We sell pool care products to private pool owners and have no cleaner that works without a cable or hose.
We need a cordless robotic cleaner for pool floors.

1. It cleans floors of up to 80 m², at depths to 2 m and on slopes to 10°, and finds its own way back from the walls.
2. It runs 90 minutes on a charge and recharges within 4 hours.
3. It charges from our existing 15 V, 1.8 A adapter. The adapter's plug has a round-ended nose 28.5 × 9 mm and 8 mm long, with two sockets for 3 mm pins, 14 mm apart and 0.5 mm off centre.
4. It holds 2 litres of leaves and grit, and keeps back grit of 0.2 mm and larger. The owner empties and rinses it without tools.
5. It measures no more than 350 mm across and 200 mm high, and weighs no more than 5 kg dry.
6. Dropped in, it sinks by itself and lands ready to run.
7. One hand lifts it out. The grip and all that hangs on it must carry 100 N, the weight when full of water. The water drains within 30 seconds.
8. It is watertight to IP68 at 2 m, in chlorinated fresh water of 10 to 35 °C, and it stands in the sun between uses.
9. A 12 mm test finger must not reach any fast-turning part, and the machine stops when it is out of the water.
10. We expect to sell 50,000 a year, at a middle price.
11. We assemble and test in our own hall. We buy from moulders of plastic and rubber, foundries, press shops, machine shops, sheet metal and wire firms, electronics assemblers and catalogue suppliers.

The designer's answer:

## What the pool asks for

At 2 m the water presses with 20 kPa. The machine must be heavy enough to stay down and light enough to climb. I aim for 0.5 to 0.9 kg of weight in water. On a 10° slope, 0.9 kg pulls back with 0.9 × 9.81 × sin 10° = 1.5 N, so the drive must push harder than that. Lifting out sets the structural load of 100 N.

## Driven by its own jet

The machine needs a pump anyway. Driven wheels would add a geared motor and another sealed shaft. They could push only with the grip of 0.9 kg on wet tile, about 2 N at a friction of 0.25. The pump's jet does as well: 93 l/min through a 38 × 25 mm outlet leaves at 1.6 m/s and pushes with 1.55 kg/s × 1.6 m/s = 2.5 N. The four wheels therefore run free.

To come back from a wall the jet must reverse. One pump with a diverter saves a motor, but the diverter needs its own actuator and seal. I use two pumps with opposite outlets that take turns. An accelerometer on the board feels the stop at the wall. A hinged flap closes the idle outlet; without it the running pump would draw unfiltered water in there.

Each pump needs 0.07 N m at 3000 rpm, which is 22 W. A brushed 555 motor gives this directly, with no gearbox, and draws 3 A from 11.1 V. Its own bearings carry the impeller.

## Steering without a steering motor

Two 40 mm side wheels carry the machine. A 30 mm wheel at each end stands 1 mm clear of the floor. The jet pushes 137 mm above the floor and rocks the machine onto the leading end wheel, which then steers alone. The end forks set by hand from 2° to 10°, never straight. With 124 mm from side axle to end wheel, the path's radius is 124 / tan 2° = 3.5 m down to 124 / tan 10° = 0.7 m. Both forks turn the heading the same way, so the tracks fan out over the floor.

## A sealed unit that hangs through the filter

Battery, board and motors share one dry box. Set wholly above the filter, it would raise everything by the 48.5 mm that now hangs below the filter's top. The height would be 228 mm, over the limit. So the filter is a flat ring and the box passes through its middle.

The mesh has 0.18 mm openings and about 360 cm² clear of the frame, so water reaches it at only 43 mm/s. Debris enters through two 130 × 25 mm floor slots and stays in the tub below the mesh. Flexible plates close the slots when the flow stops.

The dry box holds air, so four steel bars of 12 × 74 × 30 mm, 0.84 kg in all, lie in closed pockets low in the tub. Small vents let the air out of the turret, the skirt and the central opening.

## Keeping water out and heat moving

A 2.5 mm silicone cord in a 1.9 mm groove is squeezed by 24% under twelve lid screws. Inside this seal only the two shafts pass through the lid, each with two lip seals and grease between them. A bonded lens closes the lamp's post. Charging pins and water probes have O-rings under their collars. No cable leaves the box.

The running motor loses 11 W. As the pumps alternate, each averages 5.5 W. An aluminium plate spreads this over 18 cm² of the 3 mm lid: 5.5 × 0.003 / (0.2 × 0.0018) = 46 K across the lid if all the heat went this way. The box's air and walls carry off a part; I expect about 30 K, which puts the motors at 65 °C in water of 35 °C, to be tested.

## Lifting and opening

The half-ring handle turns on two 7 mm pins, trapped between shell and top plate. At 50 N a pin, with the load 3.3 mm from the ring, the stress is 50 × 3.3 / 33.7 = 5 MPa. Six screws tie the plate to the shell. Four buckles join shell and tub and take 25 N each. Their hooks bear outboard of the hinge, so load holds them shut. Screws would need a tool at every emptying.

## Made for 50,000 a year

This volume pays for steel moulds. The large outer parts are ASA, which stands sun. Box and lid are PC-ABS, for toughness. Wheels, forks, flaps and buckles are acetal, which slides and springs. Walls are mostly 3 mm with 0.6° to 1° of draft. Nearly all parts open in a straight pull; the shell needs side cores for its outlets and flap pins, the flaps for their hinge holes, and the forks one for their axle holes. The filter frame is moulded round its die-cut mesh. A ring of the same mesh is die-cut for the lamp's post. Gasket, scrapers, boot and plug are pressed rubber. Axles, pins and probes are cold headed, motor plates stamped, ballast bars sawn and coated.

## Bought parts and wiring

Motors, seals, drain valves and screens, button, lamp, connectors and fasteners come from catalogues; the motors are ordered with a ground stainless shaft. The battery is a catalogue item too, a 3S2P pack of 18650 cells with 5 Ah. The board carries a step-down charger for the 15 V adapter. The charging pins sit off centre in a well, so the plug fits one way only. Motor leads are 0.75 mm². The lid's three leads have a loop of slack, so the lid can lie beside the box while they are plugged in.

## Assembly and service

The box is filled first and the motors go on the lid. The lid is screwed down and the unit leak-tested in a chamber before the impellers go on. The post's mesh ring is glued to the shell's deck. Handle, top plate, duct, flaps and buckles go into the shell, then the sealed unit from below. The tub gets ballast, drains, wheels, scrapers, inlet plates and filter. The owner opens four buckles, lifts off the top and then the filter, tips out the tub and rinses the filter. The top stands on the box's feet meanwhile.

## Check against the brief

- **80 m²:** to be tested. At an estimated 20 m/min, a 130 mm slot sweeps 0.13 × 20 × 100 = 260 m², more than 3 times the floor, but the track is not planned.
- **10° slope:** to be tested with leaves; 2.5 N against 1.5 N leaves 1 N for drag and rolling. Missed with more than about 0.6 kg, weighed in water, of sand in the tub. Nothing is then left for drag and rolling. Will the buyer accept emptying well before that load? A tub full of sand would need stronger pumps and a larger battery.
- **Turning back at walls:** to be tested. Steering is the doubt: if the drag acts 50 mm below the jet, the jet rocks the machine with 2.5 × 0.05 = 0.125 N m, and the battery, 30 mm off centre, pulls against this with 0.09 N m on one of the two strokes. The balance of all parts in water must be worked out before release, and the ballast bars at one end resized to suit.
- **90 minutes:** to be tested in water of 10 °C, where cells give less. 5 Ah / 3 A gives 100 minutes when new; a 4.3 Ah pack of the same size would give only 86. Cold and ageing together may take a tenth; if they take more, the pack needs larger cells, and the recharge time must be worked out again.
- **Recharge in 4 hours:** to be tested; about 3.5 hours expected.
- **Adapter plug:** met. The well is 29 × 9.6 mm and 11 mm deep, for a nose of 28.5 × 9 × 8 mm; its 3 mm pins stand 14 mm apart and 0.5 mm off centre.
- **2 litres:** met. Tub and filter rim hold 3.7 litres up to the mesh, less 0.9 for the central wall and collar, 0.35 for ballast pockets and 0.35 for wheel sockets and inlets: 2.1 litres. A mesh 8 mm lower would leave only 1.8.
- **0.2 mm grit:** met by the mesh and, round the lamp's post, by a ring of it; the open gap would let grit past. The gap is 1 mm wide, because the mesh covers more than half of it and the deck must still drain. Missed at the vents of turret and central opening, whose 37 mm² let an estimated 0.6 to 1.8 l/min round the filter. They can't simply be closed, because trapped air would keep the machine afloat and the probes dry. These vents need float valves that shut behind the air and let it back in for draining, to be worked out and tested. The model that follows doesn't have them, and can't be released before it does.
- **Emptying without tools:** met; the four buckles open by hand, and the filter lies loose in the tub.
- **Size:** met, 310 mm across and 180 mm high, where 350 and 200 are allowed.
- **Mass:** met, 4.1 kg against 5 kg.
- **Sinking upright:** to be tested; the weight in water is an estimate.
- **100 N lift:** to be tested. 5 MPa in the handle pins and about 7 MPa in the buckle hooks are low, but the handle's ring, the top plate and its screws, the buckles' hinges and the tub's catches aren't worked out, and must be before release.
- **Draining in 30 s:** missed on the deck, the rest to be tested; about 20 s expected through two screened valves. The deck drains through the post's mesh ring, also to be timed, but a closed ridge 5 mm high stands round the post and keeps 150 cm² × 0.5 cm = 75 cm³ of water outside it. The ridge needs notches down to the deck. The model that follows doesn't have these either, and can't be released before it does.
- **IP68, chlorine and sun:** to be tested, shaft seals first.
- **Test finger:** to be tested. Three fins in each outlet leave gaps of (38 − 3 × 1.9) / 4 = 8 mm. Two would leave 11.4 mm, only 0.6 mm less than the finger, and a firm push could spread fins that are held only at their feet, so sockets in the shell's roof hold the tips. The third fin may cost some thrust. With the top off, 9 mm is left under the impellers.
- **Stopping out of water:** to be tested; two probes cut the motors when dry.
- **Middle price:** not costed.

design.py (build123d, millimetres) builds the pieces and their assembly, and ends with product, the parts list, where each made piece names the folder of its shop programs. Its other words: bodies: what moves as one, the first standing still; joins: how the copies of a body hold; joints: a tree, each at 0 in the pose drawn; after: joints that move first; holds_by: the pair that keeps a setting, or hand, or load; stops: copies that meet at the end of a range; followers: pushed along until they touch; rolls: how it runs on the floor; cables: drawn only; order: each copy with the way it comes from, and how far; show: about six seconds of the product at work; comes_out: pulls right out; along: threaded on before the wire is fixed; limbs: a latch, tab or flap that bends as part of its piece; yearly: how many are made in a year; spec: the ratings, loads, sizes and flows of such a product; drives: what moves each axis; tools: tool points with their payload. Part 1 of 3:

FILE: design.py
"""Cordless pool cleaner: two jet pumps in a sealed unit, a flat filter, and four free wheels.

Z is up from the pool floor. X runs through the handle's pivots, Y through the two outlets.
"""
from functools import cache
from math import atan, cos, degrees, radians, sin, tan

from build123d import *


# Moulding
WALL = 3
DRAFT, FINE = 1.0, 0.6  # degrees: walls; ribs, bosses and bores
PLAY = 0.3  # on the diameter of moulded running fits
PILOT_SMALL, PILOT_LARGE = 2.3, 2.8  # for 2.9 and 3.5 thread-forming screws
CLEAR_SMALL, CLEAR_LARGE = 3.2, 3.8
BOSS_D = 7.5

# Heights above the floor, and the radii there
BOTTOM, RIM, SEAM, CREASE, CHAMFER, SHOULDER, STEP, TOP = 12, 52, 62, 79, 115.5, 121.5, 165.5, 180
TUB_R, RIM_R, BODY_R, CHAMFER_R, SHOULDER_R = 144, 154.4, 155, 147.5, 143
TURRET_FOOT_R, TURRET_TOP_R, TURRET_EDGE, CREASE_STEP = 100, 97, 1.5, 0.5

# Upper shell
GROOVES, GROOVE_R, GROOVE_L, GROOVE_W, GROOVE_SKEW, GROOVE_DEPTH = 160, 133, 12.5, 2, 27, 1
STUD_R, STUD_ANGLES = 97.5, [a + half for half in (0, 180) for a in (-60, -30, 0, 30, 60)]
STUD_BASE_R, STUD_BASE_TOP, STUD_CHAMFER = 18, 141.5, (3, 5)
STUD_TIP_R, STUD_TIP_TOP, STUD_TIP_SLOPE = 10.5, 163.5, 30
DECK, CUP_R = 152, 76.4  # the pumps' roof
CEILING = DECK - WALL
OUTLET_W, BAY_W, THROAT_W, SILL = 46, 40.6, 38, 124
ROOF_R, RECESS_Y = 103.3, 74
CHEEK = [(115.1, SHOULDER), (108.9, 153.3), (102.5, 153.3), (97, 166), (91, 176)]  # side view: reach, height
NOSE = [(83, TOP), (91, 177.6), (99, 172.5)]  # the top falls toward the front outlet on this arc
RIB_ANGLES = [a + quarter for quarter in (0, 90, 180, 270) for a in (-14, 14)]
TABLET_R = 27
CURTAIN_IN, CURTAIN_T = 6.5, 2.6  # the inner wall, set in from the filter's outline
VENT_GROOVES, VENT_ANGLE, POST_GAP = 5, 135, 1  # the skirt's air leaves by open grooves over the rear left bay; the deck drains round the lamp's post, through a ring of mesh
TURRET_VENT_D, TURRET_VENTS = 4, [(83, -22), (-83, -22)]

# Top plate, cap and knobs
PLATE_R, PLATE_REAR_R, PLATE_NOSE, NOTCH_Y = 94.5, 82.5, 92, -7.4
PLATE_SCREWS = [(71.5, 14), (71.5, -14), (-71.5, 14), (-71.5, -14), (41.5, 60), (-41.5, -60)]
CAP_R, CAP_DISC_R, LEDGE_R, COLLAR_Z = 60.7, 36, 58, 169.6
CAP_SLOTS, CAP_SLOT_FIRST, CAP_SLOT_PITCH, CAP_SLOT_R, CAP_SLOT_L, CAP_SLOT_W, CAP_SLOT_SKEW = 25, 19.5, 5.9, 50.5, 10, 1.5, 22
MARK_R, MARK_OPEN, MARK_DEPTH = 66.5, -13, 0.5
KNOB_X, KNOB_R, KNOB_DISH, KNOB_BAR, KNOB_TURN = 47.5, 11.5, 5, 1.6, 90
KNOB_SEAT, KNOB_SOCKET, STEM_D, STEM_END, STEM_FLAT = -7.2, -10.6, 8, -15.2, 3  # below the top face
CAM_TOP, CAM_BOTTOM, CAM_REACH, CAM_W, CAM_STOP = -10.8, -17, 16, 7, (5, 3)

# Handle
HANDLE_Z, HANDLE_HALF, HANDLE_IN, HANDLE_OUT = 173, 7, 83.3, 97.5
HANDLE_PIN_D, HANDLE_PIN_X, HANDLE_COLLAR = 7, 76.6, (9, 2.4)
HANDLE_RIBS, HANDLE_RIB_SKEW = 20, 40
HANDLE_UP = round(2 * degrees(atan(-NOTCH_Y / HANDLE_HALF)), 1)

# Outlet flaps
FLAP_Y, FLAP_Z, FLAP_TILT, FLAP_OPEN = 105.5, 149.5, 11, 83
FLAP_W, FLAP_L, FLAP_T, FLAP_CURVE, FLAP_CROWN, FLAP_LUG_R, FLAP_LUG_T = 40, 28.5, 2.2, 110, 5.6, 3, 3.4
FLAP_PIN_D, FLAP_PIN_L = 2.5, 6
FLAP_RIB_T, FLAP_RIB_REACH = 1.3, 1.7  # behind the hinge

# Buckles
BUCKLE_ANGLES = [-50, 50, 130, 230]
BUCKLE_R, BUCKLE_Z, BUCKLE_W, BUCKLE_L, BUCKLE_T, BUCKLE_TOP, BUCKLE_NOSE = 146.5, 69.5, 29.5, 38, 2.5, 4.5, 6
BUCKLE_OPEN, BUCKLE_HELD = 49.5, 45  # against the notch's roof; where the detent holds it
BUCKLE_NOTCH_W, BUCKLE_NOTCH_TOP, NOTCH_ROUND = 31.5, 74, 1.2
CATCH_R, CATCH_CREST, CATCH_RAMP = 152, 150.7, 26
HOOK_TIP, HOOK_CREST, HOOK_RAMP, HOOK_T, HOOK_FLEX = -0.9, 1.5, 16, 2, 5
HOOK_ROOT, HOOK_Z, BUCKLE_NECK = BODY_R - BUCKLE_R - BUCKLE_T, RIM - BUCKLE_Z, -5
HORN_R, HORN_T, HORN_W, HORN_TOP = 151.6, 2.2, 22, 9  # the inward stop, behind the skirt
LOBE_X, LOBE_R = -3.4, 2.3  # the detent's cam
FINGER_X, FINGER_T, FINGER_H, FINGER_ROOT, FINGER_TIP, FINGER_FLEX = -4.7, 3, 4.5, -7, 14.2, 2  # the detent's spring
TRUNNION_D, TRUNNION_SPAN = 4, 39
KEEPER_T, KEEPER_TOP, KEEPER_SCREW = 2.4, 67.45, (145, 27.5)

# Chassis
TUB_WALL, FLOOR_T = 3, 4
FLOOR = BOTTOM + FLOOR_T
WELL, WELL_TOP, WELL_WALL = (98, 128, 9), 38, 2.5  # the central opening: width, length, corner
FLOOR_RIBS = (-12, 12)
WELL_LEDGE, LEDGE_Z = 3, 25  # the seat of the filter's collar
DRAIN_AT, DRAIN_D, DRAIN_PORT, DRAIN_WEB, DRAIN_STEM, SCREEN = (80, 36), 28, (4.5, 12.5), 2, 4, (32, 1.2)
INLET, INLET_Y, INLET_TOP, INLET_TAPER = (130, 25), 87.5, 33, 19
PAD_Z, PAD_T, SCRAPER_CLIP_X = 22, 2.5, 55
SCRAPER_L, SCRAPER_T, SCRAPER_EDGE, SCRAPER_SPINE, SCRAPER_TOP, SCRAPER_FINGERS = 119, 3, 1, 13, 18, 13
VALVE_Y, VALVE_Z, VALVE_L, VALVE_W, VALVE_RIB, VALVE_OPEN = 74.5, 35.2, 126.6, 24.5, 2, 60
BRACKET, BRACKET_X, BRACKET_TOP, LIP_X, LIP_GRIP = (10, 9.5), 68.7, 39.5, 66.8, 1.7
HEEL, HEEL_X = (6, 7), 60
POCKET_ANGLES, POCKET_R, POCKET_W, POCKET_WALL = [45, 135, 225, 315], 120, 96, 2.4
BALLAST, BALLAST_R, BALLAST_PLAY, COVER_T = (12, 74, 30), 129.3, 0.6, 2.5

# Wheels: diameter, width, axle to the top of the fork's flange, width of its cheeks
SIDE_WHEEL, END_WHEEL = (40, 20, 26.5, 25), (30, 15, 22, 19)
SIDE_X, END_Y = 116, 124
# The end wheels stand clear of the floor, so the jet rocks the robot onto the leading one, which alone steers. Both are turned the same way
# and can't be set straight: the heading turns on in one sense, stroke after stroke, on a radius of 3.5 m (as drawn) to 0.7 m
END_LIFT, STEER = 1, (2, 10)
SIDE_FLANGE, END_FLANGE_D, FLANGE_T = (29, 41), 33, 3.5
AXLE_D, AXLE_HEAD, CHEEK_T, WHEEL_PLAY, SPOKES = 5, (10, 1.5), 3, 0.5, 9
PRONG_T, PRONG_W, PRONG_Y, PRONG_CATCH, PRONG_TOP, BARB = 1.8, 14, 12, 9, 14.5, 0.7
STEM_R, STEM_WALL, STEM_BARB, STEM_SPRING, STEM_PRONG_W, STEM_SLIT = 7, 1.4, 0.6, 0.2, 6, 1.2  # the stem's two prongs press in its bore, so the steering stays where it is set
PEG_D, PEG_H, SIDE_PEG_X, END_PEG_Y = 3.5, 8, -9, 13

# Filter
FILTER_R, FILTER_TOP, FILTER_RIM, FILTER_FLAT, FILTER_BAY, SPOKE_W = 146, 78, 4, 127, 43, 3.5
FILTER_LAND, FLANGE_Z, FUNNEL = 8.5, 74.5, 2.5
MESH_Z, MESH_T = 76, 0.5
FILTER_COLLAR = (108.4, 138.4, 14)
WELL_VENT_W, WELL_VENT_DEPTH, WELL_VENT_Y = 6, 1, 25

# Sealed unit
BOX, BOX_WALL, BOX_BOTTOM, BOX_TOP = (104, 134, 15), 3, 29.5, 104
BOX_STEP, BOX_EDGE = 5, 4  # the shoulder that stands on the filter, and the round that leads the box into it
FEET, FOOT_D, FOOT_H = [(sx * 36.5, sy * 51) for sx in (1, -1) for sy in (1, -1)], 8, 9
BOX_FLOOR = BOX_BOTTOM + BOX_WALL
BOX_FLANGE, BOX_FLANGE_T = 6.5, 4.5
GASKET_D, GASKET_OUT, GASKET_GROOVE = 2.5, 0.5, (3.3, 1.9)
LID_TOP, LID_RIB_H, LID_RIB_T = 107, 5.5, 1.8
LID_SCREWS = [(sx * x, sy * y) for x, y in ((58.5, 20), (52.2, 67.2), (17, 73.5)) for sx in (1, -1) for sy in (1, -1)]
UNIT_SCREWS = [(sx * 64, sy * 33) for sx in (1, -1) for sy in (1, -1)]
POST, POST_WALL, POST_TOP, LENS_TOP = (31, 21), 2.2, 158, 164
LAMP_Z = 152.5
BUTTON_AT, BUTTON_TRAVEL, BUTTON_PANEL = (22, 5), 1.5, 2
BOOT_R, BOOT_FLANGE, BOOT_BEAD, BOOT_H = (7.3, 9.5), (12.5, 1.5), (11.2, 0.45), 5.9  # the ring seats on the box and squeezes flange and bead by 23%
BOOT_RING_R, BOOT_RING_T, BOOT_GUARD_H, BOOT_SCREW_R, BOOT_SCREW_ANGLES = 15, 3.2, 7.5, 16.5, (0, 120, 240)
PORT_AT, PORT, PORT_DEPTH, PORT_PINS = (20, 37), (29, 9.6), 11, (-7.5, 6.5)  # the well keeps the pins' collars from turning
PROBES = [(-35, 9), (-17, 9)]
PIN_D, PIN_COLLAR, PIN_L, PIN_PLAIN, CONTACT_END = 3, (9, 1.8), 11, 2.5, -8.8
CONTACT = [(0, CONTACT_END), (PIN_D / 2 - 0.3, CONTACT_END), (PIN_D / 2, CONTACT_END + 0.6), (PIN_D / 2, -PIN_COLLAR[1])]
PIN_RING, PIN_GLAND, PIN_WALL = (3, 1.5), (6.8, 1.15), 4.2  # squeezed by 23% under the collar, which seats on the box
WASHER_T, NUT_H, TAG_T, TAG_EYE, TAG_PEGS = 0.5, 2.4, 0.3, 10.5, [(2.7, -5.4), (-2.7, -5.4)]
HANK_AT, HANK_R = (18, 24), 14  # the slack of the lid's three leads, which lets it lie beside the box while they are plugged in
LEAK_AT = (-6, 26)
BATTERY, BATTERY_AT, CRADLE_TOP, PAD = (37.5, 56, 68), (-24, -29.8), 58, (28, 40, 5)
BOARD, BOARD_AT, BOARD_Z, SMALL_BOSS_D = (45, 69, 1.6), (20, 21.5), 62, 6.4
BOARD_HOLES = [(-16.5, -29.5), (-16.5, 29.5), (16.5, 29.5), (16.5, -7.5)]
# JST VH, XH and PH, mated: width, depth, height, pitch, ways, the board's holes. Only the two motors' plugs are alike
VH3, VH2, XH2 = (11.8, 8.5, 16.5, 3.96, 3, 1.7), (7.9, 8.5, 16.5, 3.96, 2, 1.7), (7.4, 5.8, 9.8, 2.5, 2, 1)
PH2, PH6 = (5.9, 4.5, 8, 2, 2, 0.75), (13.9, 4.5, 8, 2, 6, 0.75)
SOCKETS = {"battery": (VH3, (15.5, -28.5, 0)), "front motor": (VH2, (-5.5, -28.5, 0)), "rear motor": (VH2, (4.5, -28.5, 0)),
           "charge": (XH2, (8, 30, 0)), "lamp": (PH2, (18, 0.5, 90)), "sensors": (PH6, (18, 13.5, 90))}

# Pumps
PUMP = (23, -35)
MOTOR_D, MOTOR_L, MOTOR_BOSS, MOTOR_SCREW_X, MOTOR_TAB_X = 35.8, 57, (13, 4.5), 12.5, 11.8  # 555 can
MOTOR_PLATE, MOTOR_PLATE_T, MOTOR_PLATE_PITCH, MOTOR_PLATE_HOLE = (45, 46, 5), 2, 34, 3.4
MOTOR_Z = BOX_TOP - MOTOR_PLATE_T
SHAFT_D, SHAFT_L, SHAFT_FLAT = 5, 33, 2  # thick enough for the impeller's M3 screw
SEAL, SEAL_PRESS, SEAL_Z = (12, 4), 0.3, 108.3  # two on each shaft, with grease between them; the rubber case is sold oversize
TOWER_TOP = SEAL_Z + 2 * SEAL[1] + 0.5
IMPELLER_R, EYE_R, DISC_R, RING_H, VANE_TOP, DISC_T, VANES, VANE_T = 17.8, 15.3, 14.6, 3, 22.5, 2, 5, 2
HUB_WEB, HUB_END = MOTOR_Z + SHAFT_L - SHOULDER, TOWER_TOP + 1 - SHOULDER
VOLUTE = [(2, 22.3), (-4, 28.3)]  # two arcs: centre's offset along Y, radius
RING_GAP, GUARD, GUARD_AT, GUARD_TIP = 0.75, (2.4, 12), (10, -87), 1.2
DUCT_WALL, DUCT_SCREWS = 3, [(-22, -58), (54, -22), (22, 58), (-54, 22)]

BOTH = (0, 180)


# Shapes that many pieces use

def lean(height, draft=DRAFT):
    return abs(height) * tan(radians(draft))


def turned(*points):
    with BuildPart() as solid:
        with BuildSketch(Plane.XZ):
            Polygon(*points, align=None)
        revolve(axis=Axis.Z)
    return solid.part


def drafted(outline, wide, narrow, draft=DRAFT):
    """A prism with this outline at height `wide`, which tapers toward height `narrow`."""
    solids = []
    for face in outline.faces():
        face = face if face.normal_at().Z > 0 else -face
        solid = Solid.extrude_taper(face, (0, 0, abs(narrow - wide)), draft)
        solids.append(Pos(0, 0, wide) * (solid if narrow > wide else solid.mirror(Plane.XY)))
    return solids[0] if len(solids) == 1 else solids


def peg(d, wide, narrow, draft=FINE):
    return turned((0, wide), (d / 2, wide), (d / 2 - lean(narrow - wide, draft), narrow), (0, narrow))


def rod(d, z0, z1):
    return peg(d, z0, z1, 0)


def pilot(d, mouth, end):
    """A cored hole for a thread-forming screw."""
    return peg(d + 0.1, mouth, end, 0.55)


def block(x0, x1, y0, y1, z0, z1):
    return Solid.make_box(x1 - x0, y1 - y0, z1 - z0, Plane((x0, y0, z0)))


def oblong(size, grow=0.0):
    """A rectangle (width, length) or a rounded one (width, length, corner), grown all round."""
    with BuildSketch() as outline:
        if len(size) == 3:
            RectangleRounded(size[0] + 2 * grow, size[1] + 2 * grow, size[2] + grow)
        else:
            Rectangle(size[0] + 2 * grow, size[1] + 2 * grow)
    return outline.sketch


def stadium(size, grow=0.0):
    with BuildSketch() as outline:
        SlotOverall(size[0] + 2 * grow, size[1] + 2 * grow)
    return outline.sketch


def across(plane, points, half):
    """A polygon on an upright plane, extruded to both sides."""
    with BuildPart() as solid:
        with BuildSketch(plane):
            Polygon(*points, align=None)
        extrude(amount=half, both=True)
    return solid.part


def rib(points, thick, root, tip):
    """A rib with this outline in XZ, `thick` at height `root` and drafted toward `tip`."""
    thin = thick / 2 - lean(tip - root, 0.55)
    with BuildPart() as solid:
        add(across(Plane.XZ, points, thick))
        add(across(Plane.YZ, [(-thick / 2, root), (thick / 2, root), (thin, tip), (-thin, tip)], 200), mode=Mode.INTERSECT)
    return solid.part


def around(shape, angles=BOTH):
    return [Rot(0, 0, angle) * shape for angle in angles]


def at(shape, places):
    return [Pos(x, y) * shape for x, y in places]


def along_x(shape):
    return Rot(0, 90, 0) * shape


def both_pumps(shape):
    return around(Pos(*PUMP) * shape)


# Upper shell

def skirt(inset=0.0):
    """The shell below its shoulder, as a solid, set in from its outer face."""
    return turned((0, SEAM), (BODY_R - inset, SEAM), (BODY_R - 0.3 - inset, CREASE), (BODY_R - 0.3 - CREASE_STEP - inset, CREASE),
                  (CHAMFER_R - inset, CHAMFER - inset / 2), (SHOULDER_R - inset / 2, SHOULDER - inset), (0, SHOULDER - inset))


def turret_r(z):
    return TURRET_FOOT_R + (TURRET_TOP_R - TURRET_FOOT_R) * (z - SHOULDER) / (TOP - TURRET_EDGE - SHOULDER)


def stud(inset=0.0):
    """A stepped boss of the turret: a chamfered drum that carries a post with a sloping, arched top."""
    base, tip, step, foot = STUD_BASE_R - inset, STUD_TIP_R - inset, STUD_BASE_TOP - inset, SHOULDER - 2 - inset
    arch = STUD_TIP_R + 1 - inset
    with BuildPart() as boss:
        with BuildSketch(Plane.YZ):
            Circle(arch)
            Rectangle(2 * arch, 40, align=(Align.CENTER, Align.MAX))
        extrude(amount=30, both=True)
    crown = Pos(0, 0, STUD_TIP_TOP - (STUD_TIP_R + 1) / cos(radians(STUD_TIP_SLOPE))) * Rot(0, STUD_TIP_SLOPE, 0) * boss.part
    with BuildPart() as boss:
        add(peg(2 * tip, step - 1, STUD_TIP_TOP - inset + 0.5, DRAFT))
        add(crown, mode=Mode.INTERSECT)
        add(turned((0, foot), (base + 0.3, foot), (base, step - STUD_CHAMFER[1] + inset * 0.7), (base - STUD_CHAMFER[0] + inset * 0.4, step), (0, step)))
    return Pos(STUD_R, 0) * boss.part


def above_nose(drop=0.0):
    """What the falling front of the top takes away."""
    arc = [(-y, z - drop) for y, z in NOSE]
    with BuildPart() as waste:
        with BuildSketch(Plane.YZ):
            with BuildLine():
                ThreePointArc(*arc)
                Polyline(arc[2], (arc[2][0], TOP + 5), (arc[0][0], TOP + 5), arc[0])
            make_face()
        extrude(amount=TURRET_FOOT_R, both=True)
    return waste.part


def outlet_housing():
    """The front outlet as a solid, with cheeks that flare into the turret."""
    half = OUTLET_W / 2 + 0.3
    with BuildSketch() as plan:
        with BuildLine():
            Polyline((0, -120), (half, -120), (half, -103))
            RadiusArc((half, -103), (half + 6, -94.5), 9.5)
            Polyline((half + 6, -94.5), (half + 6, -86), (0, -86))
            mirror(about=Plane.YZ)
        make_face()
    with BuildPart() as housing:
        add(drafted(plan.sketch, SHOULDER - 1, TOP, FINE))
        add(across(Plane.YZ, [(-CHEEK[0][0], SHOULDER - 1), *[(-y, z) for y, z in CHEEK], (-80, CHEEK[-1][1]), (-80, SHOULDER - 1)], 40), mode=Mode.INTERSECT)
    return housing.part


def throat(length=30):
    """The front outlet's passage, drafted for its side core."""
    inner, flare = 93, lean(length, FINE)
    size = (THROAT_W + 2 * flare, CEILING - SILL + 2 * flare)
    return Pos(0, -inner, (SILL + CEILING) / 2) * Rot(90, 0, 0) * drafted(oblong(size), length, 0, FINE)


def flap_place():
    return Pos(0, -FLAP_Y, FLAP_Z) * Rot(90 - FLAP_TILT, 0, 0)


def flap_drum(radius):
    """A cylinder concentric with the flap's curved face, in the flap's frame."""
    return Pos(0, 0, FLAP_CROWN - FLAP_CURVE) * Rot(90, 0, 0) * Rot(0, 0, -90) * rod(2 * radius, -20, 45)


def flap_bay():
    """The room between the cheeks: in front of the flap's seat, round its lugs, and the recess above."""
    with BuildPart() as lugs:
        add(block(-30, 30, -125, -95, FLAP_Z - FLAP_LUG_R - 0.8, DECK + 1))
        add(Rot(0, 0, 90) * rod(2 * ROOF_R, SHOULDER, TOP), mode=Mode.SUBTRACT)
    with BuildPart() as bay:
        add(block(-30, 30, -125, -95, SHOULDER, FLAP_Z))
        add(flap_place() * flap_drum(FLAP_CURVE - FLAP_T), mode=Mode.SUBTRACT)
        add([lugs.part, block(-30, 30, -125, -RECESS_Y + 1, DECK, TOP + 1)])
        add(Pos(0, -RECESS_Y - 25.5) * drafted(oblong((BAY_W + 1.1, 51)), TOP + 1, SHOULDER, 0.55), mode=Mode.INTERSECT)
    return bay.part


@cache
def shell_room():
    """The inside of the upper shell, before ribs and bosses."""
    under, land = SHOULDER - WALL, STEP - WALL
    with BuildPart() as room:
        add(skirt(WALL))
        add(turned((0, under), (turret_r(under) - WALL, under), (turret_r(land) - WALL, land), (CUP_R + WALL + 0.3, land), (CUP_R + WALL, CEILING), (0, CEILING)))
        add(around(stud(WALL), STUD_ANGLES))
        add(around(Pos(0, -99) * drafted(oblong((THROAT_W, 19)), under, SILL - WALL)))
        add(around(Pos(0, -90) * drafted(oblong((OUTLET_W + 1, 36)), STEP, CEILING)), mode=Mode.SUBTRACT)
    return room.part


def plate_seat():
    """The room that the top plate takes in the shell."""
    with BuildPart() as seat:
        add(Rot(0, 0, 90) * rod(2 * PLATE_R + 0.4, TOP - 12, TOP + 1))
        add(block(-100, 100, -100, 100, STEP, TOP - WALL), mode=Mode.SUBTRACT)
        add(above_nose(WALL) & (Rot(0, 0, 90) * rod(2 * PLATE_R + 0.4, STEP, TOP)))
    return seat.part


def unit_post_bore():
    return turned((0, DECK), (3.9, DECK), (2.4, LID_TOP + 14), (0, LID_TOP + 14))


def curtain():
    """Stands on the filter's rim all round: it holds the filter down, and shuts the buckles' notches and the seam out of the pumps' intake.."""
    root, draft = SHOULDER - 2, 0.55
    outer, inner, thinner = CURTAIN_IN - CURTAIN_T / 2, CURTAIN_IN + CURTAIN_T / 2, lean(root - FILTER_TOP, draft)
    with BuildPart() as inside:
        add(peg(2 * (FILTER_R - inner + thinner), FILTER_TOP, root, draft))
        add(around(drafted(buckle_bay(inner), root, FILTER_TOP, draft), POCKET_ANGLES), mode=Mode.SUBTRACT)
    with BuildPart() as wall:
        add(peg(2 * (FILTER_R - outer), root, FILTER_TOP, draft))
        add(around(drafted(buckle_bay(outer + thinner), FILTER_TOP, root, draft), POCKET_ANGLES) + [inside.part], mode=Mode.SUBTRACT)
    return wall.part


def vents():
    """The grooves that go right through, to let the air out from between curtain and skirt."""
    with BuildPart() as slots:
        with BuildSketch(Plane.XY.offset(SHOULDER - GROOVE_DEPTH)):
            with PolarLocations(GROOVE_R, VENT_GROOVES, VENT_ANGLE - VENT_GROOVES // 2 * 360 / GROOVES, VENT_GROOVES * 360 / GROOVES):
                SlotOverall(GROOVE_L, GROOVE_W, rotation=GROOVE_SKEW)
        extrude(amount=GROOVE_DEPTH - WALL)
    return slots.solids()


def turret_vents():
    """A hole at the top of each half of the turret, under the top plate: its air leaves by the cap's slots, and the robot sinks."""
    return at(peg(TURRET_VENT_D, STEP, STEP - WALL), TURRET_VENTS)


@cache
def make_upper_shell():
    edge = TOP - TURRET_EDGE
    with BuildPart() as shell:
        add(skirt())
        add(turned((0, SHOULDER), (TURRET_FOOT_R, SHOULDER), (TURRET_TOP_R, edge), (TURRET_TOP_R - TURRET_EDGE, TOP), (0, TOP)))
        add(around(stud(), STUD_ANGLES))
        add(around(outlet_housing()))
        add(shell_room(), mode=Mode.SUBTRACT)
        # The step for the handle, and the cup under the top plate
        add(across(Plane.YZ, [(NOTCH_Y, STEP), (110, STEP), (110, TOP), (NOTCH_Y - lean(TOP - STEP, FINE), TOP)], 110), mode=Mode.SUBTRACT)
        add(peg(2 * PLATE_R + 0.4, TOP, STEP), mode=Mode.SUBTRACT)
        add(peg(2 * CUP_R + 0.6, STEP, DECK), mode=Mode.SUBTRACT)
        # Walls round the two recesses, and the outlets
        recess_walls = drafted(oblong((OUTLET_W + 0.6, 21.4)), DECK - 1, TOP, FINE)
        add(Pos(0, -RECESS_Y - 7.7) * recess_walls)
        add((Pos(0, RECESS_Y + 7.7) * recess_walls) & block(-30, 30, 60, 100, DECK - 1, STEP))
        add([above_nose(), plate_seat()], mode=Mode.SUBTRACT)
        add(around(flap_bay()), mode=Mode.SUBTRACT)
        add(around(throat()), mode=Mode.SUBTRACT)
        # Sockets in the outlets' roofs hold the tips of the duct's fins
        add(guard_fins(CEILING, CEILING + GUARD_TIP + 0.3, 0.15 - lean(CEILING - SILL, FINE)), mode=Mode.SUBTRACT)
        add(around(Pos(0, -FLAP_Y, FLAP_Z) * along_x(rod(FLAP_PIN_D - 0.05, -OUTLET_W / 2 - 1, OUTLET_W / 2 + 1))), mode=Mode.SUBTRACT)
        # Saddles under the handle's pins
        add(around(Pos(PLATE_REAR_R - 1.3, 0) * drafted(oblong((2.6, HANDLE_PIN_D)), STEP, HANDLE_Z - (HANDLE_PIN_D + PLAY) / 2)))
        # Deck: a ring round the lamp's post, and the screws of plate, duct and sealed unit. The ring still needs notches, or 5 of water stays outside it
        add(turned((TABLET_R - 1, DECK), (TABLET_R + 1, DECK), (TABLET_R + 0.9, DECK + 5), (TABLET_R - 0.9, DECK + 5)))
        add(at(peg(BOSS_D, DECK, DECK + 9), DUCT_SCREWS))
        add(at(turned((0, CEILING), (6, CEILING), (4, LID_TOP), (0, LID_TOP)), UNIT_SCREWS))
        add(at(unit_post_bore(), UNIT_SCREWS), mode=Mode.SUBTRACT)
        add(at(pilot(PILOT_LARGE, LID_TOP, LID_TOP + 14), UNIT_SCREWS) + at(pilot(PILOT_LARGE, CEILING, DECK + 9), DUCT_SCREWS), mode=Mode.SUBTRACT)
        add(at(peg(12, DECK, STEP), PLATE_SCREWS))
        add(at(peg(7.6, CEILING, STEP - WALL), PLATE_SCREWS) + at(rod(CLEAR_LARGE, STEP - WALL, STEP), PLATE_SCREWS), mode=Mode.SUBTRACT)
        add(drafted(stadium(POST, POST_GAP - lean(DECK - LID_TOP)), DECK, CEILING), mode=Mode.SUBTRACT)
        add(curtain())
        # Ribs that find the filter's rim and the chassis's channel
        add(around(rib([(145.5, CHAMFER - 1), (147.2, SEAM - 5), (151.1, SEAM - 5), (151.3, SEAM), (153.3, SEAM), (153.1, CREASE), (146, CHAMFER - 1)],
                       2.3, SHOULDER - 2, SEAM - 5), RIB_ANGLES))
        # Notches, hinge lugs and keeper bosses for the buckles
        add(around(buckle_notch(), BUCKLE_ANGLES), mode=Mode.SUBTRACT)
        add([copy for side in (1, -1) for copy in around(buckle_mount(side), BUCKLE_ANGLES)])
        # The band of skewed grooves; blind inside the curtain, or the pumps would draw past the filter
        with BuildSketch(Plane.XY.offset(SHOULDER)):
            with PolarLocations(GROOVE_R, GROOVES):
                SlotOverall(GROOVE_L, GROOVE_W, rotation=GROOVE_SKEW)
        extrude(amount=-GROOVE_DEPTH, mode=Mode.SUBTRACT)
        add(vents(), mode=Mode.SUBTRACT)
        add(turret_vents(), mode=Mode.SUBTRACT)
    return shell.part


def buckle_notch():
    """Rounded at its mouth; behind its edge the roof rises, for the buckle's swing."""
    edge, half, deep = BODY_R - 0.7, BUCKLE_NOTCH_W / 2 + 0.15, 7
    with BuildPart() as notch:
        with BuildSketch(Plane.YZ.offset(BODY_R)):
            with BuildLine():
                Line((0, SEAM), (half + 1, SEAM))
                RadiusArc((half + 1, SEAM), (half, SEAM + 1), NOTCH_ROUND)
                Polyline((half, SEAM + 1), (half - lean(CREASE - SEAM), CREASE), (0, CREASE))
                mirror(about=Plane.YZ)
            make_face()
        extrude(amount=deep, both=True)
        add(Rot(0, 0, 90) * turned((BODY_R - deep, SEAM), (BODY_R + deep, SEAM), (BODY_R + deep, BUCKLE_NOTCH_TOP), (edge, BUCKLE_NOTCH_TOP),
                                   (edge - WALL, BUCKLE_NOTCH_TOP + WALL), (BODY_R - deep, BUCKLE_NOTCH_TOP + WALL)), mode=Mode.INTERSECT)
    return notch.part


def buckle_mount(side):
    """A slotted lug for one trunnion, and the boss for the keeper's screw beside it."""
    screw = Pos(KEEPER_SCREW[0], side * KEEPER_SCREW[1])
    slot = TRUNNION_D + PLAY
    with BuildPart() as mount:
        add(screw * peg(BOSS_D, SHOULDER, KEEPER_TOP, 0.55))
        add(screw * Rot(0, 0, side * 10) * Pos(5, 0) * drafted(oblong((8, 3.4)), SHOULDER, KEEPER_TOP, 0.55))
        add(Pos(BUCKLE_R + 1.5, side * (BUCKLE_NOTCH_W / 2 + 1.6)) * drafted(oblong((14, 3.6)), SHOULDER, KEEPER_TOP, 0.55))
        add(skirt(WALL / 2), mode=Mode.INTERSECT)
        add(screw * pilot(PILOT_LARGE, KEEPER_TOP, KEEPER_TOP + 28), mode=Mode.SUBTRACT)
        with BuildSketch(Plane.XZ):
            with Locations((BUCKLE_R, BUCKLE_Z - 5)):
                SlotCenterToCenter(10, slot, rotation=90)
        extrude(amount=TRUNNION_SPAN / 2 + 0.5, both=True, mode=Mode.SUBTRACT)
    return mount.part


def padlock(shut):
    """The index marks that a knob's bar is read against."""
    with BuildSketch() as mark:
        with Locations((3, 0 if shut else 3)):
            SlotOverall(8, 4.6)
            SlotOverall(5.8, 2.4, mode=Mode.SUBTRACT)
            Rectangle(10, 6, align=(Align.MAX, Align.CENTER), mode=Mode.SUBTRACT)
            Rectangle(1.2, 4.6, align=(Align.MAX, Align.CENTER))
        with Locations((0.2, 0)):
            Rectangle(5, 5.6)
    return Pos(MARK_R - 1, 0) * mark.sketch


@cache
def make_top_plate():
    under, notch = TOP - WALL, (HANDLE_PIN_D + PLAY) / 2
    with BuildPart() as plate:
        with BuildSketch(Plane.XY.offset(TOP)):
            Circle(PLATE_R)
            with Locations((0, NOTCH_Y)):
                Rectangle(200, PLATE_NOSE + NOTCH_Y, align=(Align.CENTER, Align.MAX), mode=Mode.INTERSECT)
        extrude(amount=-10)
        add([above_nose(), block(-100, 100, -NOSE[0][0], 0, STEP, under)], mode=Mode.SUBTRACT)
        add(block(-100, 100, -100, -NOSE[0][0], STEP, under) - above_nose(WALL), mode=Mode.SUBTRACT)
        # The wall of the handle's step
        add(peg(2 * PLATE_REAR_R, STEP, TOP) & block(-100, 100, NOTCH_Y - 1.2, 100, STEP, TOP))
        add(Pos(0, NOTCH_Y - 1.2) * drafted(oblong((2 * PLATE_R - 1.4, 2.4)), under, STEP, FINE))
        add(peg(2 * PLATE_REAR_R - 5, STEP, under), mode=Mode.SUBTRACT)
        with BuildSketch(Plane.YZ):
            with Locations((0, HANDLE_Z)):
                Circle(notch)
                Polygon((-notch, 0), (notch, 0), (notch + 0.15, -8), (-notch - 0.15, -8), align=None)
        extrude(amount=PLATE_R, both=True, mode=Mode.SUBTRACT)
        add(around(Pos(HANDLE_PIN_X + HANDLE_COLLAR[1] / 2, 0) * drafted(oblong((HANDLE_COLLAR[1] + 1, HANDLE_PIN_D - 1)), under, under + 0.9)), mode=Mode.SUBTRACT)  # room for the pins' collars
        # The cap's seat: a ledge, and a collar that the knobs' cams catch under
        add(peg(2 * CAP_R + 6, under, COLLAR_Z))
        add(turned((0, TOP), (CAP_R + PLAY, TOP), (CAP_R + PLAY, under), (LEDGE_R, under), (LEDGE_R, under - WALL), (CAP_R + PLAY, under - WALL),
                   (CAP_R + PLAY + 0.1, COLLAR_Z), (0, COLLAR_Z)), mode=Mode.SUBTRACT)
        add(around((Pos(KNOB_X, 0) * rod(2 * KNOB_R + 5, COLLAR_Z, under)) & rod(2 * (CAP_R + PLAY), COLLAR_Z, under)), mode=Mode.SUBTRACT)
        add(at(peg(BOSS_D, under, STEP), PLATE_SCREWS))
        add(at(pilot(PILOT_LARGE, STEP, under - 0.5), PLATE_SCREWS), mode=Mode.SUBTRACT)
        with BuildSketch(Plane.XY.offset(TOP)):
            add(around(padlock(True)) + around(padlock(False), [MARK_OPEN + a for a in BOTH]))
        extrude(amount=-MARK_DEPTH, mode=Mode.SUBTRACT)
    return plate.part


@cache
def make_cap():
    """Its top face is z = 0."""
    bore = KNOB_R + 0.2
    with BuildPart() as cap:
        add(rod(2 * CAP_R, -WALL, 0))
        chamfer(cap.edges().sort_by(Axis.Z)[-1], 0.4)
        add(turned((CAP_DISC_R - 0.5, 0), (CAP_DISC_R + 0.5, 0), (CAP_DISC_R + 0.4, -0.6), (CAP_DISC_R - 0.4, -0.6)), mode=Mode.SUBTRACT)
        with BuildSketch():
            for half in BOTH:
                with PolarLocations(CAP_SLOT_R, CAP_SLOTS, half + CAP_SLOT_FIRST, CAP_SLOTS * CAP_SLOT_PITCH):
                    SlotOverall(CAP_SLOT_L, CAP_SLOT_W, rotation=CAP_SLOT_SKEW)
        extrude(amount=-WALL, mode=Mode.SUBTRACT)
        # Sockets for the knobs, each with two stops for the cam
        knob = Pos(KNOB_X, 0)
        add(around(knob * turned((0, -WALL), (13, -WALL), (12.9, -4.4), (8, -9.2), (7.9, KNOB_SOCKET), (0, KNOB_SOCKET))))
        stop, beside = drafted(oblong(CAM_STOP), -WALL, CAM_TOP - WALL, FINE), (CAM_W + CAM_STOP[1]) / 2 - lean(CAM_TOP + WALL, FINE)
        add(around(knob * Pos(9, beside) * stop) + around(knob * Rot(0, 0, -KNOB_TURN) * Pos(9, -beside) * stop))
        add(around(knob * turned((0, 0), (bore, 0), (bore, -3), (7.4, KNOB_SEAT), (5.25, KNOB_SEAT), (5.25, KNOB_SEAT - 1.9),
                                 ((STEM_D + PLAY) / 2, KNOB_SEAT - 1.9), ((STEM_D + PLAY) / 2, KNOB_SOCKET), (0, KNOB_SOCKET))), mode=Mode.SUBTRACT)
    return cap.part


@cache
def make_cap_knob():
    """A flush dish with a finger bar; its top face is z = 0."""
    with BuildPart() as dish:
        with BuildSketch(Plane.XZ):
            with BuildLine():
                TangentArc((0, -KNOB_DISH), (KNOB_R - 0.8, 0), tangent=(1, 0))
                Polyline((KNOB_R - 0.8, 0), (0, 0), (0, -KNOB_DISH))
            make_face()
        revolve(axis=Axis.Z)
        add(drafted(oblong((30, KNOB_BAR + 0.3)), -KNOB_DISH - 1, 1, 2), mode=Mode.SUBTRACT)
    with BuildPart() as knob:
        add(turned((0, 0), (KNOB_R, 0), (KNOB_R, -2.8), (7, KNOB_SEAT), (STEM_D / 2, KNOB_SEAT), (STEM_D / 2 - 0.08, STEM_END + 0.4), (STEM_D / 2 - 0.5, STEM_END), (0, STEM_END)))
        add(dish.part, mode=Mode.SUBTRACT)
        add(across(Plane.XZ, [(STEM_FLAT, CAM_TOP), (6, CAM_TOP), (6, STEM_END), (STEM_FLAT - 0.05, STEM_END)], 5), mode=Mode.SUBTRACT)
        add(rod(PILOT_SMALL, STEM_END, -KNOB_DISH - 1.8), mode=Mode.SUBTRACT)
    return knob.part


@cache
def make_knob_cam():
    """In the knob's frame."""
    with BuildPart() as cam:
        add(peg(STEM_D + 4, CAM_TOP, CAM_BOTTOM))
        with BuildSketch(Plane.XY.offset(CAM_TOP)):
            with Locations((CAM_REACH / 2 + 1, 0)):
                RectangleRounded(CAM_REACH - 2, CAM_W, 2)
        extrude(amount=-WALL)
        add(peg(STEM_D + 0.1, CAM_TOP, STEM_END) & across(Plane.XZ, [(-6, CAM_TOP), (STEM_FLAT + 0.05, CAM_TOP), (STEM_FLAT, STEM_END), (-6, STEM_END)], 5), mode=Mode.SUBTRACT)
        add(rod(CLEAR_SMALL, CAM_BOTTOM, STEM_END), mode=Mode.SUBTRACT)
    return cam.part


@cache
def make_handle():
    """A half ring, cored from below; its pivot is the X axis."""
    h, slope, ring_r = HANDLE_HALF, lean(HANDLE_HALF, 1.5), (HANDLE_IN + HANDLE_OUT) / 2
    section = [(HANDLE_IN + slope, -h), (HANDLE_OUT - slope, -h), (HANDLE_OUT, 0), (HANDLE_OUT - slope, h - 2), (HANDLE_OUT - 3, h),
               (HANDLE_IN + 1, h), (HANDLE_IN + slope, h - 0.8), (HANDLE_IN, 0)]
    with BuildPart() as coring:
        add(turned((HANDLE_IN + WALL, -h), (HANDLE_OUT - WALL, -h), (HANDLE_OUT - WALL - 0.3, h - 4), (HANDLE_OUT - 4.2, h - WALL), (HANDLE_IN + WALL + 0.3, h - WALL)))
        add(across(Plane.YZ, [(-3.4, -h), (110, -h), (110, h), (-3, h)], 110), mode=Mode.INTERSECT)
        # Zigzag ribs keep the open section from twisting
        brace = drafted(oblong((16, 2.2)), h, -h - 1, FINE)
        add([Rot(0, 0, (n + 0.5) * 180 / HANDLE_RIBS) * Pos(ring_r, 0) * Rot(0, 0, HANDLE_RIB_SKEW * (-1) ** n) * brace for n in range(HANDLE_RIBS)], mode=Mode.SUBTRACT)
    with BuildPart() as ends:
        with BuildSketch(Plane.YZ):
            Circle(h)
            Rectangle(110, 2 * h, align=(Align.MIN, Align.CENTER))
        extrude(amount=110, both=True)
    with BuildPart() as handle:
        add(Rot(0, 0, -90) * turned(*section))
        add(ends.part, mode=Mode.INTERSECT)
        collar_r, collar_end = HANDLE_COLLAR[0] / 2, HANDLE_PIN_X + HANDLE_COLLAR[1]
        add(around(along_x(turned((0, HANDLE_PIN_X), (collar_r, HANDLE_PIN_X + 0.1), (collar_r, collar_end - 0.1), (HANDLE_PIN_D / 2, collar_end),
                                  (HANDLE_PIN_D / 2, HANDLE_IN + 2), (0, HANDLE_IN + 2)))))
        add(coring.part, mode=Mode.SUBTRACT)
    return handle.part


@cache
def make_outlet_flap():
    """Its hinge is the X axis, and +Z is its outer face."""
    with BuildPart() as flap:
        add(flap_drum(FLAP_CURVE))
        add(flap_drum(FLAP_CURVE - FLAP_T), mode=Mode.SUBTRACT)
        add(block(-FLAP_W / 2, FLAP_W / 2, -FLAP_L, FLAP_LUG_R, -5, 10), mode=Mode.INTERSECT)
        for start in (-FLAP_W / 2, FLAP_W / 2 - FLAP_LUG_T):
            with BuildSketch(Plane.YZ.offset(start)):
                Circle(FLAP_LUG_R)
                Rectangle(2 * FLAP_LUG_R, 3, align=(Align.CENTER, Align.MIN))
                Circle((FLAP_PIN_D + PLAY) / 2, mode=Mode.SUBTRACT)
            extrude(amount=FLAP_LUG_T)
        # A rib closes the slot between the hinge and the outlet's roof
        with BuildSketch(Plane.YZ):
            with Locations((0, -FLAP_RIB_REACH)):
                Rectangle(FLAP_RIB_T, FLAP_RIB_REACH + FLAP_CROWN - FLAP_T + 0.2, align=(Align.CENTER, Align.MIN))
        extrude(amount=FLAP_W / 2 - FLAP_LUG_T, both=True)
    return flap.part


def buckle_sides():
    """The buckle's width, drafted both ways from its hinge."""
    edge = [(x, BUCKLE_W / 2 - lean(x, FINE)) for x in (-10, 0, 10)]
    return across(Plane.XY, [*edge, *[(x, -y) for x, y in edge[::-1]]], BUCKLE_L + 5)


def buckle_side(inset=0.0):
    """The buckle's side view, not yet hollowed; its hinge is the Y axis, and +X is outward."""
    face = BODY_R - BUCKLE_R - inset
    with BuildSketch(Plane.XZ) as side:
        Polygon((0, BUCKLE_TOP - inset), (face, BUCKLE_TOP - inset), (face, -40), (0, -40), align=None)
        fillet(side.vertices().group_by(Axis.Y)[-1].sort_by(Axis.X)[-1], BUCKLE_NOSE - inset)
    return side.sketch


def bowed(side):
    """A side view in the buckle's frame, swept round the robot's axis."""
    axis = Axis((-BUCKLE_R, 0, 0), (0, 0, 1))
    return Solid.revolve(side.face().rotate(axis, -10), 20, axis)


def buckle_blank(inset=0.0):
    """The outer face follows the body's curve; the hollow behind it is straight."""
    with BuildPart() as blank:
        with BuildSketch(Plane.YZ) as front:
            with Locations((0, BUCKLE_TOP - BUCKLE_L)):
                Rectangle(BUCKLE_W, BUCKLE_L + 5, align=(Align.CENTER, Align.MIN))
            fillet(front.vertices().group_by(Axis.Y)[0], 4)
        extrude(amount=BODY_R - BUCKLE_R + 1)
        if inset:
            extrude(buckle_side(inset), amount=BUCKLE_W, both=True, mode=Mode.INTERSECT)
        else:
            add(bowed(buckle_side()), mode=Mode.INTERSECT)
        add(buckle_sides(), mode=Mode.INTERSECT)
    return blank.part


@cache
def make_buckle():
    """The hook bears 4.2 outboard of the hinge, so a load holds it shut. Its ramp rides over the catch's and springs it by 0.45:
    about 15 N on the tab shut it, and 10 N open it."""
    back, hook, half, horn = HOOK_ROOT, HOOK_Z, BUCKLE_W / 2, HORN_R - BUCKLE_R
    tip = hook - (HOOK_CREST - HOOK_TIP) * tan(radians(HOOK_RAMP))
    with BuildPart() as ears:
        with BuildSketch(Plane.XZ):
            Circle(BUCKLE_TOP)
            Polygon((0, -BUCKLE_TOP), (back + 1, -BUCKLE_TOP), (back + 1, 0), (2, 3.5), (0, 3.5), align=None)
            with Locations((LOBE_X, 0)):
                Circle(LOBE_R)
        extrude(amount=half, both=True)
        add(Rot(0, 90, 0) * drafted(oblong((20, BUCKLE_W - 2 * BUCKLE_T + 0.3)), -10, 10, FINE), mode=Mode.SUBTRACT)
        add(buckle_sides(), mode=Mode.INTERSECT)
    with BuildSketch(Plane.XZ) as stop:
        Polygon((horn - HORN_T, BUCKLE_TOP - 1.2), (horn, BUCKLE_TOP - 2), (horn, HORN_TOP - 0.6), (horn - 0.6, HORN_TOP), (horn - HORN_T, HORN_TOP + 0.05), align=None)
    with BuildPart() as buckle:
        add(buckle_blank())
        add(buckle_blank(BUCKLE_T), mode=Mode.SUBTRACT)
        with BuildSketch(Plane.XZ) as barb:
            Polygon((back + 1, hook), (HOOK_CREST, hook), (HOOK_TIP, tip), (HOOK_TIP, hook - HOOK_T + 0.15), (back + 1, hook - HOOK_T), align=None)
            fillet(barb.vertices().group_by(Axis.X)[0].sort_by(Axis.Y)[-1], 0.4)
        extrude(amount=half - 3, both=True)
        add([ears.part, bowed(stop.sketch) & block(0, back, -HORN_W / 2, HORN_W / 2, 0, HORN_TOP + 1)])
        add(around(Rot(90, 0, 0) * rod(TRUNNION_D, half - 1, TRUNNION_SPAN / 2)))
    return buckle.part


@cache
def make_buckle_keeper():
    """Closes the lugs' slots under a buckle's trunnions. Its finger springs 0.6 over the lobe on the buckle's ear, and then holds the buckle open;
    it is at rest both open and shut. In the buckle's frame."""
    x, y, top, back = KEEPER_SCREW[0] - BUCKLE_R, KEEPER_SCREW[1], KEEPER_TOP - BUCKLE_Z, FINGER_X - FINGER_T
    with BuildPart() as keeper:
        with BuildSketch(Plane.XY.offset(top)) as plan:
            half = [(back - 1.5, 15.3), (3.4, 15.3), (3.4, 19), (1.3, y + 4.5), (-5, y + 4.5), (back - 5, y - 3.5)]
            finger = [(back - 1.5, FINGER_ROOT - 6), (FINGER_X, FINGER_ROOT - 4), (FINGER_X, FINGER_TIP), (back, FINGER_TIP), (back, FINGER_ROOT), (back - 1.5, FINGER_ROOT)]
            Polygon(*[(u, -v) for u, v in half[::-1]], *finger, *half, align=None)
            fillet(plan.vertices(), 0.6)
            with Locations((x, y), (x, -y)):
                Circle(CLEAR_LARGE / 2, mode=Mode.SUBTRACT)
        extrude(amount=-KEEPER_T)
        # A rib under the finger stiffens it
        spine = Pos(FINGER_X - FINGER_T / 2, (FINGER_TIP + FINGER_ROOT - 4) / 2) * oblong((FINGER_T, FINGER_TIP - FINGER_ROOT + 4, 0.6))
        add(drafted(spine, top - KEEPER_T, top - FINGER_H))
    return keeper.part


# Pumps

def volute(grow=0.0):
    """The front pump's spiral and the diffuser that leads from it to the outlet."""
    (dy1, r1), (dy2, r2), (x, y), half = *VOLUTE, PUMP, THROAT_W / 2 + grow
    with BuildSketch() as outline:
        with Locations((x, y + dy2)):
            Circle(r2 + grow)
            Rectangle(40, 40, align=(Align.MAX, Align.MIN), mode=Mode.INTERSECT)
        with Locations((x, y + dy1)):
            Circle(r1 + grow)
        Polygon((x - r2 - grow, y + dy2), (-half, -88), (-half, -102), (half, -102), (half, y + dy2), align=None)
    return outline.sketch


def guard_fins(foot, tip, grow=0.0):
    """Three fins in each diffuser keep a finger from the impeller."""
    fin = drafted(stadium(GUARD[::-1], grow).rotate(Axis.Z, 90), foot, tip, FINE)
    return [copy for x in (-GUARD_AT[0], 0, GUARD_AT[0]) for copy in around(Pos(x, GUARD_AT[1]) * fin)]


@cache
def make_pump_duct():
    """Floor and walls of both volutes."""
    with BuildPart() as duct:
        add(around(drafted(volute(DUCT_WALL), SHOULDER, CEILING, FINE)))
        add(rod(56, SHOULDER, SILL))
        add(at(peg(11.5, SHOULDER, CEILING), DUCT_SCREWS))
        for (x, y), heading in zip(DUCT_SCREWS, (-15, 203, 165, 23)):
            add(Pos(x, y) * Rot(0, 0, heading) * Pos(7, 0) * drafted(oblong((8, 2.4)), SHOULDER, CEILING, FINE))
        add(around(drafted(volute(0.3), CEILING, SILL, FINE)), mode=Mode.SUBTRACT)
        lip = turret_r(SILL) - WALL - 0.2
        add(turned((0, SHOULDER), (lip + lean(SILL - SHOULDER, FINE), SHOULDER), (lip, SILL), (turret_r(CEILING) - WALL - 0.2, CEILING), (0, CEILING)), mode=Mode.INTERSECT)
        # The fins' tips stand in sockets of the shell's roof
        add(guard_fins(SILL, CEILING + GUARD_TIP))
        add(at(peg(7.6, SHOULDER, CEILING - 2.5), DUCT_SCREWS) + at(rod(CLEAR_LARGE, SHOULDER, CEILING), DUCT_SCREWS), mode=Mode.SUBTRACT)
        add(both_pumps(rod(2 * (IMPELLER_R + RING_GAP), SHOULDER, SILL)), mode=Mode.SUBTRACT)
        add(drafted(stadium(POST, 0.2), SHOULDER, SILL), mode=Mode.SUBTRACT)
    return duct.part


def impeller_eye():
    return turned((0, 0), (EYE_R + 0.1, 0), (EYE_R, RING_H), (DISC_R, VANE_TOP), (0, VANE_TOP))

@cache
def make_impeller():
    """Turns anticlockwise seen from above. Disc and ring don't overlap in plan, so the mould opens straight."""
    polar = lambda r, a: (r * cos(radians(a)), r * sin(radians(a)))
    with BuildSketch() as vane:
        with BuildLine():
            path = ThreePointArc(polar(4.6, -12), polar(11, -36), polar(IMPELLER_R - 1.1, -62))
        SlotArc(path, VANE_T)
    with BuildPart() as impeller:
        add(peg(2 * IMPELLER_R, 0, RING_H, DRAFT))
        add(around(drafted(vane.sketch, RING_H, VANE_TOP, FINE), range(0, 360, 360 // VANES)))
        add(impeller_eye(), mode=Mode.SUBTRACT)
        add(around(drafted(vane.sketch, VANE_TOP, RING_H, FINE) & impeller_eye(), range(0, 360, 360 // VANES)))
        add(rod(2 * DISC_R, VANE_TOP, VANE_TOP + DISC_T))
        # The hub runs down over the outer seal, and throws grit off it
        add(peg(11, VANE_TOP, HUB_END))
        add(peg(SHAFT_D + 0.8, HUB_END, RING_H), mode=Mode.SUBTRACT)
        add(peg(SHAFT_D + 0.2, RING_H, HUB_WEB, 0.55) & across(Plane.XZ, [(-5, RING_H), (SHAFT_FLAT + 0.1, RING_H), (SHAFT_FLAT, HUB_WEB), (-5, HUB_WEB)], 5), mode=Mode.SUBTRACT)
        add([rod(CLEAR_SMALL, HUB_WEB, VANE_TOP), peg(6.8, VANE_TOP + DISC_T, HUB_WEB + 2)], mode=Mode.SUBTRACT)
    return impeller.part


# Sealed unit

def board_bosses():
    return [(BOARD_AT[0] + x, BOARD_AT[1] + y) for x, y in BOARD_HOLES]


def boot_screws():
    """Round the button's axis."""
    return [(BOOT_SCREW_R * cos(radians(angle)), BOOT_SCREW_R * sin(radians(angle))) for angle in BOOT_SCREW_ANGLES]


def motor_plate_screws():
    """Round a pump's axis."""
    return [(sx * MOTOR_PLATE_PITCH / 2, sy * MOTOR_PLATE_PITCH / 2) for sx in (1, -1) for sy in (1, -1)]


def motor_plate_holes():
    return [(MOTOR_SCREW_X, 0), (-MOTOR_SCREW_X, 0), *motor_plate_screws()]


def pin_seats():
    """Where the collars of both charging pins, then of both probes, bear on the box."""
    return [Pos(PORT_AT[0] + x, PORT_AT[1], BOX_BOTTOM + PORT_DEPTH) for x in PORT_PINS] + [Pos(x, y, BOX_BOTTOM) for x, y in PROBES]


def motor_screw_seats():
    return [seat for x in (MOTOR_SCREW_X, -MOTOR_SCREW_X) for seat in both_pumps(Pos(x, 0, BOX_TOP))]


def flange_bridge():
    """Stiffens a long side's flange between its two screws."""
    x, y = LID_SCREWS[0]
    return Pos(x, 0) * Rot(0, 0, 90) * stadium((2 * y + BOSS_D, BOSS_D))


@cache
def make_motor_box():
    groove_w, groove_depth = GASKET_GROOVE
    (bx, by), (bw, bl, _) = BATTERY_AT, BATTERY
    with BuildPart() as box:
        add(drafted(oblong(BOX, -BOX_STEP), BOX_TOP, BOX_BOTTOM, FINE))
        fillet(box.faces().sort_by(Axis.Z)[0].edges(), BOX_EDGE)
        add(drafted(oblong(BOX), BOX_TOP, FILTER_TOP, FINE))
        add(drafted(oblong(BOX, BOX_FLANGE), BOX_TOP, BOX_TOP - BOX_FLANGE_T))
        add(at(peg(BOSS_D, BOX_TOP, BOX_TOP - 13.5), LID_SCREWS))
        add(around(drafted(flange_bridge(), BOX_TOP, BOX_TOP - BOX_FLANGE_T, FINE)))
        add(drafted(oblong(BOX, -BOX_WALL), BOX_TOP, FILTER_TOP + BOX_WALL, FINE), mode=Mode.SUBTRACT)
        add(drafted(oblong(BOX, -BOX_STEP - BOX_WALL), BOX_TOP, BOX_FLOOR, FINE), mode=Mode.SUBTRACT)
        add(at(pilot(PILOT_SMALL, BOX_TOP, BOX_TOP - 11.5), LID_SCREWS), mode=Mode.SUBTRACT)
        with BuildSketch(Plane.XY.offset(BOX_TOP)):
            add(oblong(BOX, GASKET_OUT + groove_w / 2))
            add(oblong(BOX, GASKET_OUT - groove_w / 2), mode=Mode.SUBTRACT)
        extrude(amount=-groove_depth, mode=Mode.SUBTRACT)
        # Two walls that hold the battery in its corner
        add(Pos(bx + bw / 2 + 1.3, by - 0.1) * drafted(oblong((2.2, bl + 4.6)), BOX_FLOOR, CRADLE_TOP, FINE))
        add(Pos(bx + 0.1, by + bl / 2 + 1.1) * drafted(oblong((bw + 4.6, 2.2)), BOX_FLOOR, CRADLE_TOP, FINE))
        # Feet, lower than the button and the plug: the top stands on them while the filter is rinsed
        add(at(peg(FOOT_D, BOX_BOTTOM, BOX_BOTTOM - FOOT_H, DRAFT), FEET))
        add(at(peg(FOOT_D - 4, BOX_BOTTOM - FOOT_H, BOX_BOTTOM, DRAFT), FEET), mode=Mode.SUBTRACT)
        # The board's posts, cored blind from both ends
        add(at(peg(FOOT_D, BOX_FLOOR, BOARD_Z), board_bosses()))
        add(at(pilot(PILOT_SMALL, BOARD_Z, BOARD_Z - 9), board_bosses()) + at(peg(FOOT_D - 3.6, BOX_BOTTOM - FOOT_H, BOARD_Z - 12), board_bosses()), mode=Mode.SUBTRACT)
        # The button's hole, and blind bosses for the screws of its boot's ring
        button = Pos(*BUTTON_AT)
        add([button * boss for boss in at(peg(SMALL_BOSS_D, BOX_FLOOR, BOX_BOTTOM + 9.5), boot_screws())])
        add([button * hole for hole in at(pilot(PILOT_SMALL, BOX_BOTTOM, BOX_BOTTOM + 7.5), boot_screws()) + [rod(12.2, BOX_BOTTOM, BOX_FLOOR)]], mode=Mode.SUBTRACT)
        # The charging well, and the pins' clearance holes and glands
        add(Pos(*PORT_AT) * drafted(stadium(PORT, 2.5), BOX_FLOOR, BOX_BOTTOM + PORT_DEPTH + PIN_WALL, FINE))
        add(Pos(*PORT_AT) * drafted(stadium(PORT), BOX_BOTTOM, BOX_BOTTOM + PORT_DEPTH, FINE), mode=Mode.SUBTRACT)
        add(at(peg(PIN_GLAND[0] + 4, BOX_FLOOR, BOX_BOTTOM + PIN_WALL), PROBES))
        # Pegs keep the charging pins' tags from swinging together as their nuts are tightened
        add([seat * copy for seat in pin_seats()[:2] for copy in at(peg(2, PIN_WALL, PIN_WALL + WASHER_T + NUT_H + 1), TAG_PEGS)])
        add([seat * peg(PIN_D + 0.25, 0, PIN_WALL) for seat in pin_seats()], mode=Mode.SUBTRACT)
        add([seat * peg(PIN_GLAND[0], 0, PIN_GLAND[1]) for seat in pin_seats()], mode=Mode.SUBTRACT)
    return box.part


def post_top(grow=0.0):
    return stadium(POST, grow - lean(POST_TOP - LID_TOP))


@cache
def make_box_lid():
    rib_top = LID_TOP + LID_RIB_H
    with BuildPart() as lid:
        with BuildSketch(Plane.XY.offset(BOX_TOP)):
            add(oblong(BOX, BOX_FLANGE))
            with Locations(*LID_SCREWS):
                Circle(BOSS_D / 2)
            add(around(flange_bridge()))
            with Locations(*[(x - 4 * x / abs(x), y) for x, y in UNIT_SCREWS]):
                RectangleRounded(19, 11, 3)
        extrude(amount=LID_TOP - BOX_TOP)
        # A rim and a grid of ribs against the water's pressure
        add(drafted(oblong(BOX, 1.5), LID_TOP, rib_top))
        add(drafted(oblong(BOX, -0.5), rib_top, LID_TOP), mode=Mode.SUBTRACT)
        add(at(drafted(oblong((LID_RIB_T, BOX[1])), LID_TOP, rib_top), [(x, 0) for x in (-PUMP[0], 0, PUMP[0])]))
        add(at(drafted(oblong((BOX[0], LID_RIB_T)), LID_TOP, rib_top), [(0, 0), *[(0, side * PUMP[1] + y) for side in (1, -1) for y in (MOTOR_PLATE_PITCH / 2, -MOTOR_PLATE_PITCH / 2)]]))
        # The lamp's post and the seal towers
        add(drafted(stadium(POST), LID_TOP, POST_TOP))
        add(drafted(stadium(POST, -POST_WALL), BOX_TOP, POST_TOP), mode=Mode.SUBTRACT)
        add(both_pumps(peg(17.6, LID_TOP, TOWER_TOP)) + both_pumps(drafted(stadium((2 * MOTOR_SCREW_X + 12, 12)), LID_TOP, LID_TOP + 1.5)))
        boss_r, boss_top, seal_r = (MOTOR_BOSS[0] + 0.1) / 2, MOTOR_Z + MOTOR_BOSS[1] + 0.3, SEAL[0] / 2
        add(both_pumps(turned((0, BOX_TOP), (boss_r + 0.4, BOX_TOP), (boss_r + 0.05, BOX_TOP + 0.4), (boss_r, boss_top), (3.5, boss_top), (3.5, SEAL_Z),
                              (seal_r - 0.04, SEAL_Z), (seal_r + 0.04, TOWER_TOP - 0.5), (seal_r + 0.3, TOWER_TOP), (0, TOWER_TOP))), mode=Mode.SUBTRACT)
        # Blind bosses for the motors' plates, and pockets over the motors' screws: only the shafts pass through the lid
        add([copy for boss in at(peg(SMALL_BOSS_D, LID_TOP, BOX_TOP + 10.3), motor_plate_screws()) for copy in both_pumps(boss)])
        add([copy for hole in at(pilot(PILOT_SMALL, BOX_TOP, BOX_TOP + 8.3), motor_plate_screws()) for copy in both_pumps(hole)], mode=Mode.SUBTRACT)
        add([seat * peg(7.6, 0, 2) for seat in motor_screw_seats()], mode=Mode.SUBTRACT)
        # Below: a lip that finds the box
        with BuildSketch(Plane.XY.offset(BOX_TOP)):
            add(oblong(BOX, -BOX_WALL - 0.2))
            add(oblong(BOX, -BOX_WALL - 1.8), mode=Mode.SUBTRACT)
        extrude(amount=-2)
        add(at(rod(CLEAR_SMALL, BOX_TOP, LID_TOP), LID_SCREWS) + at(rod(CLEAR_LARGE, BOX_TOP, LID_TOP), UNIT_SCREWS), mode=Mode.SUBTRACT)
    return lid.part
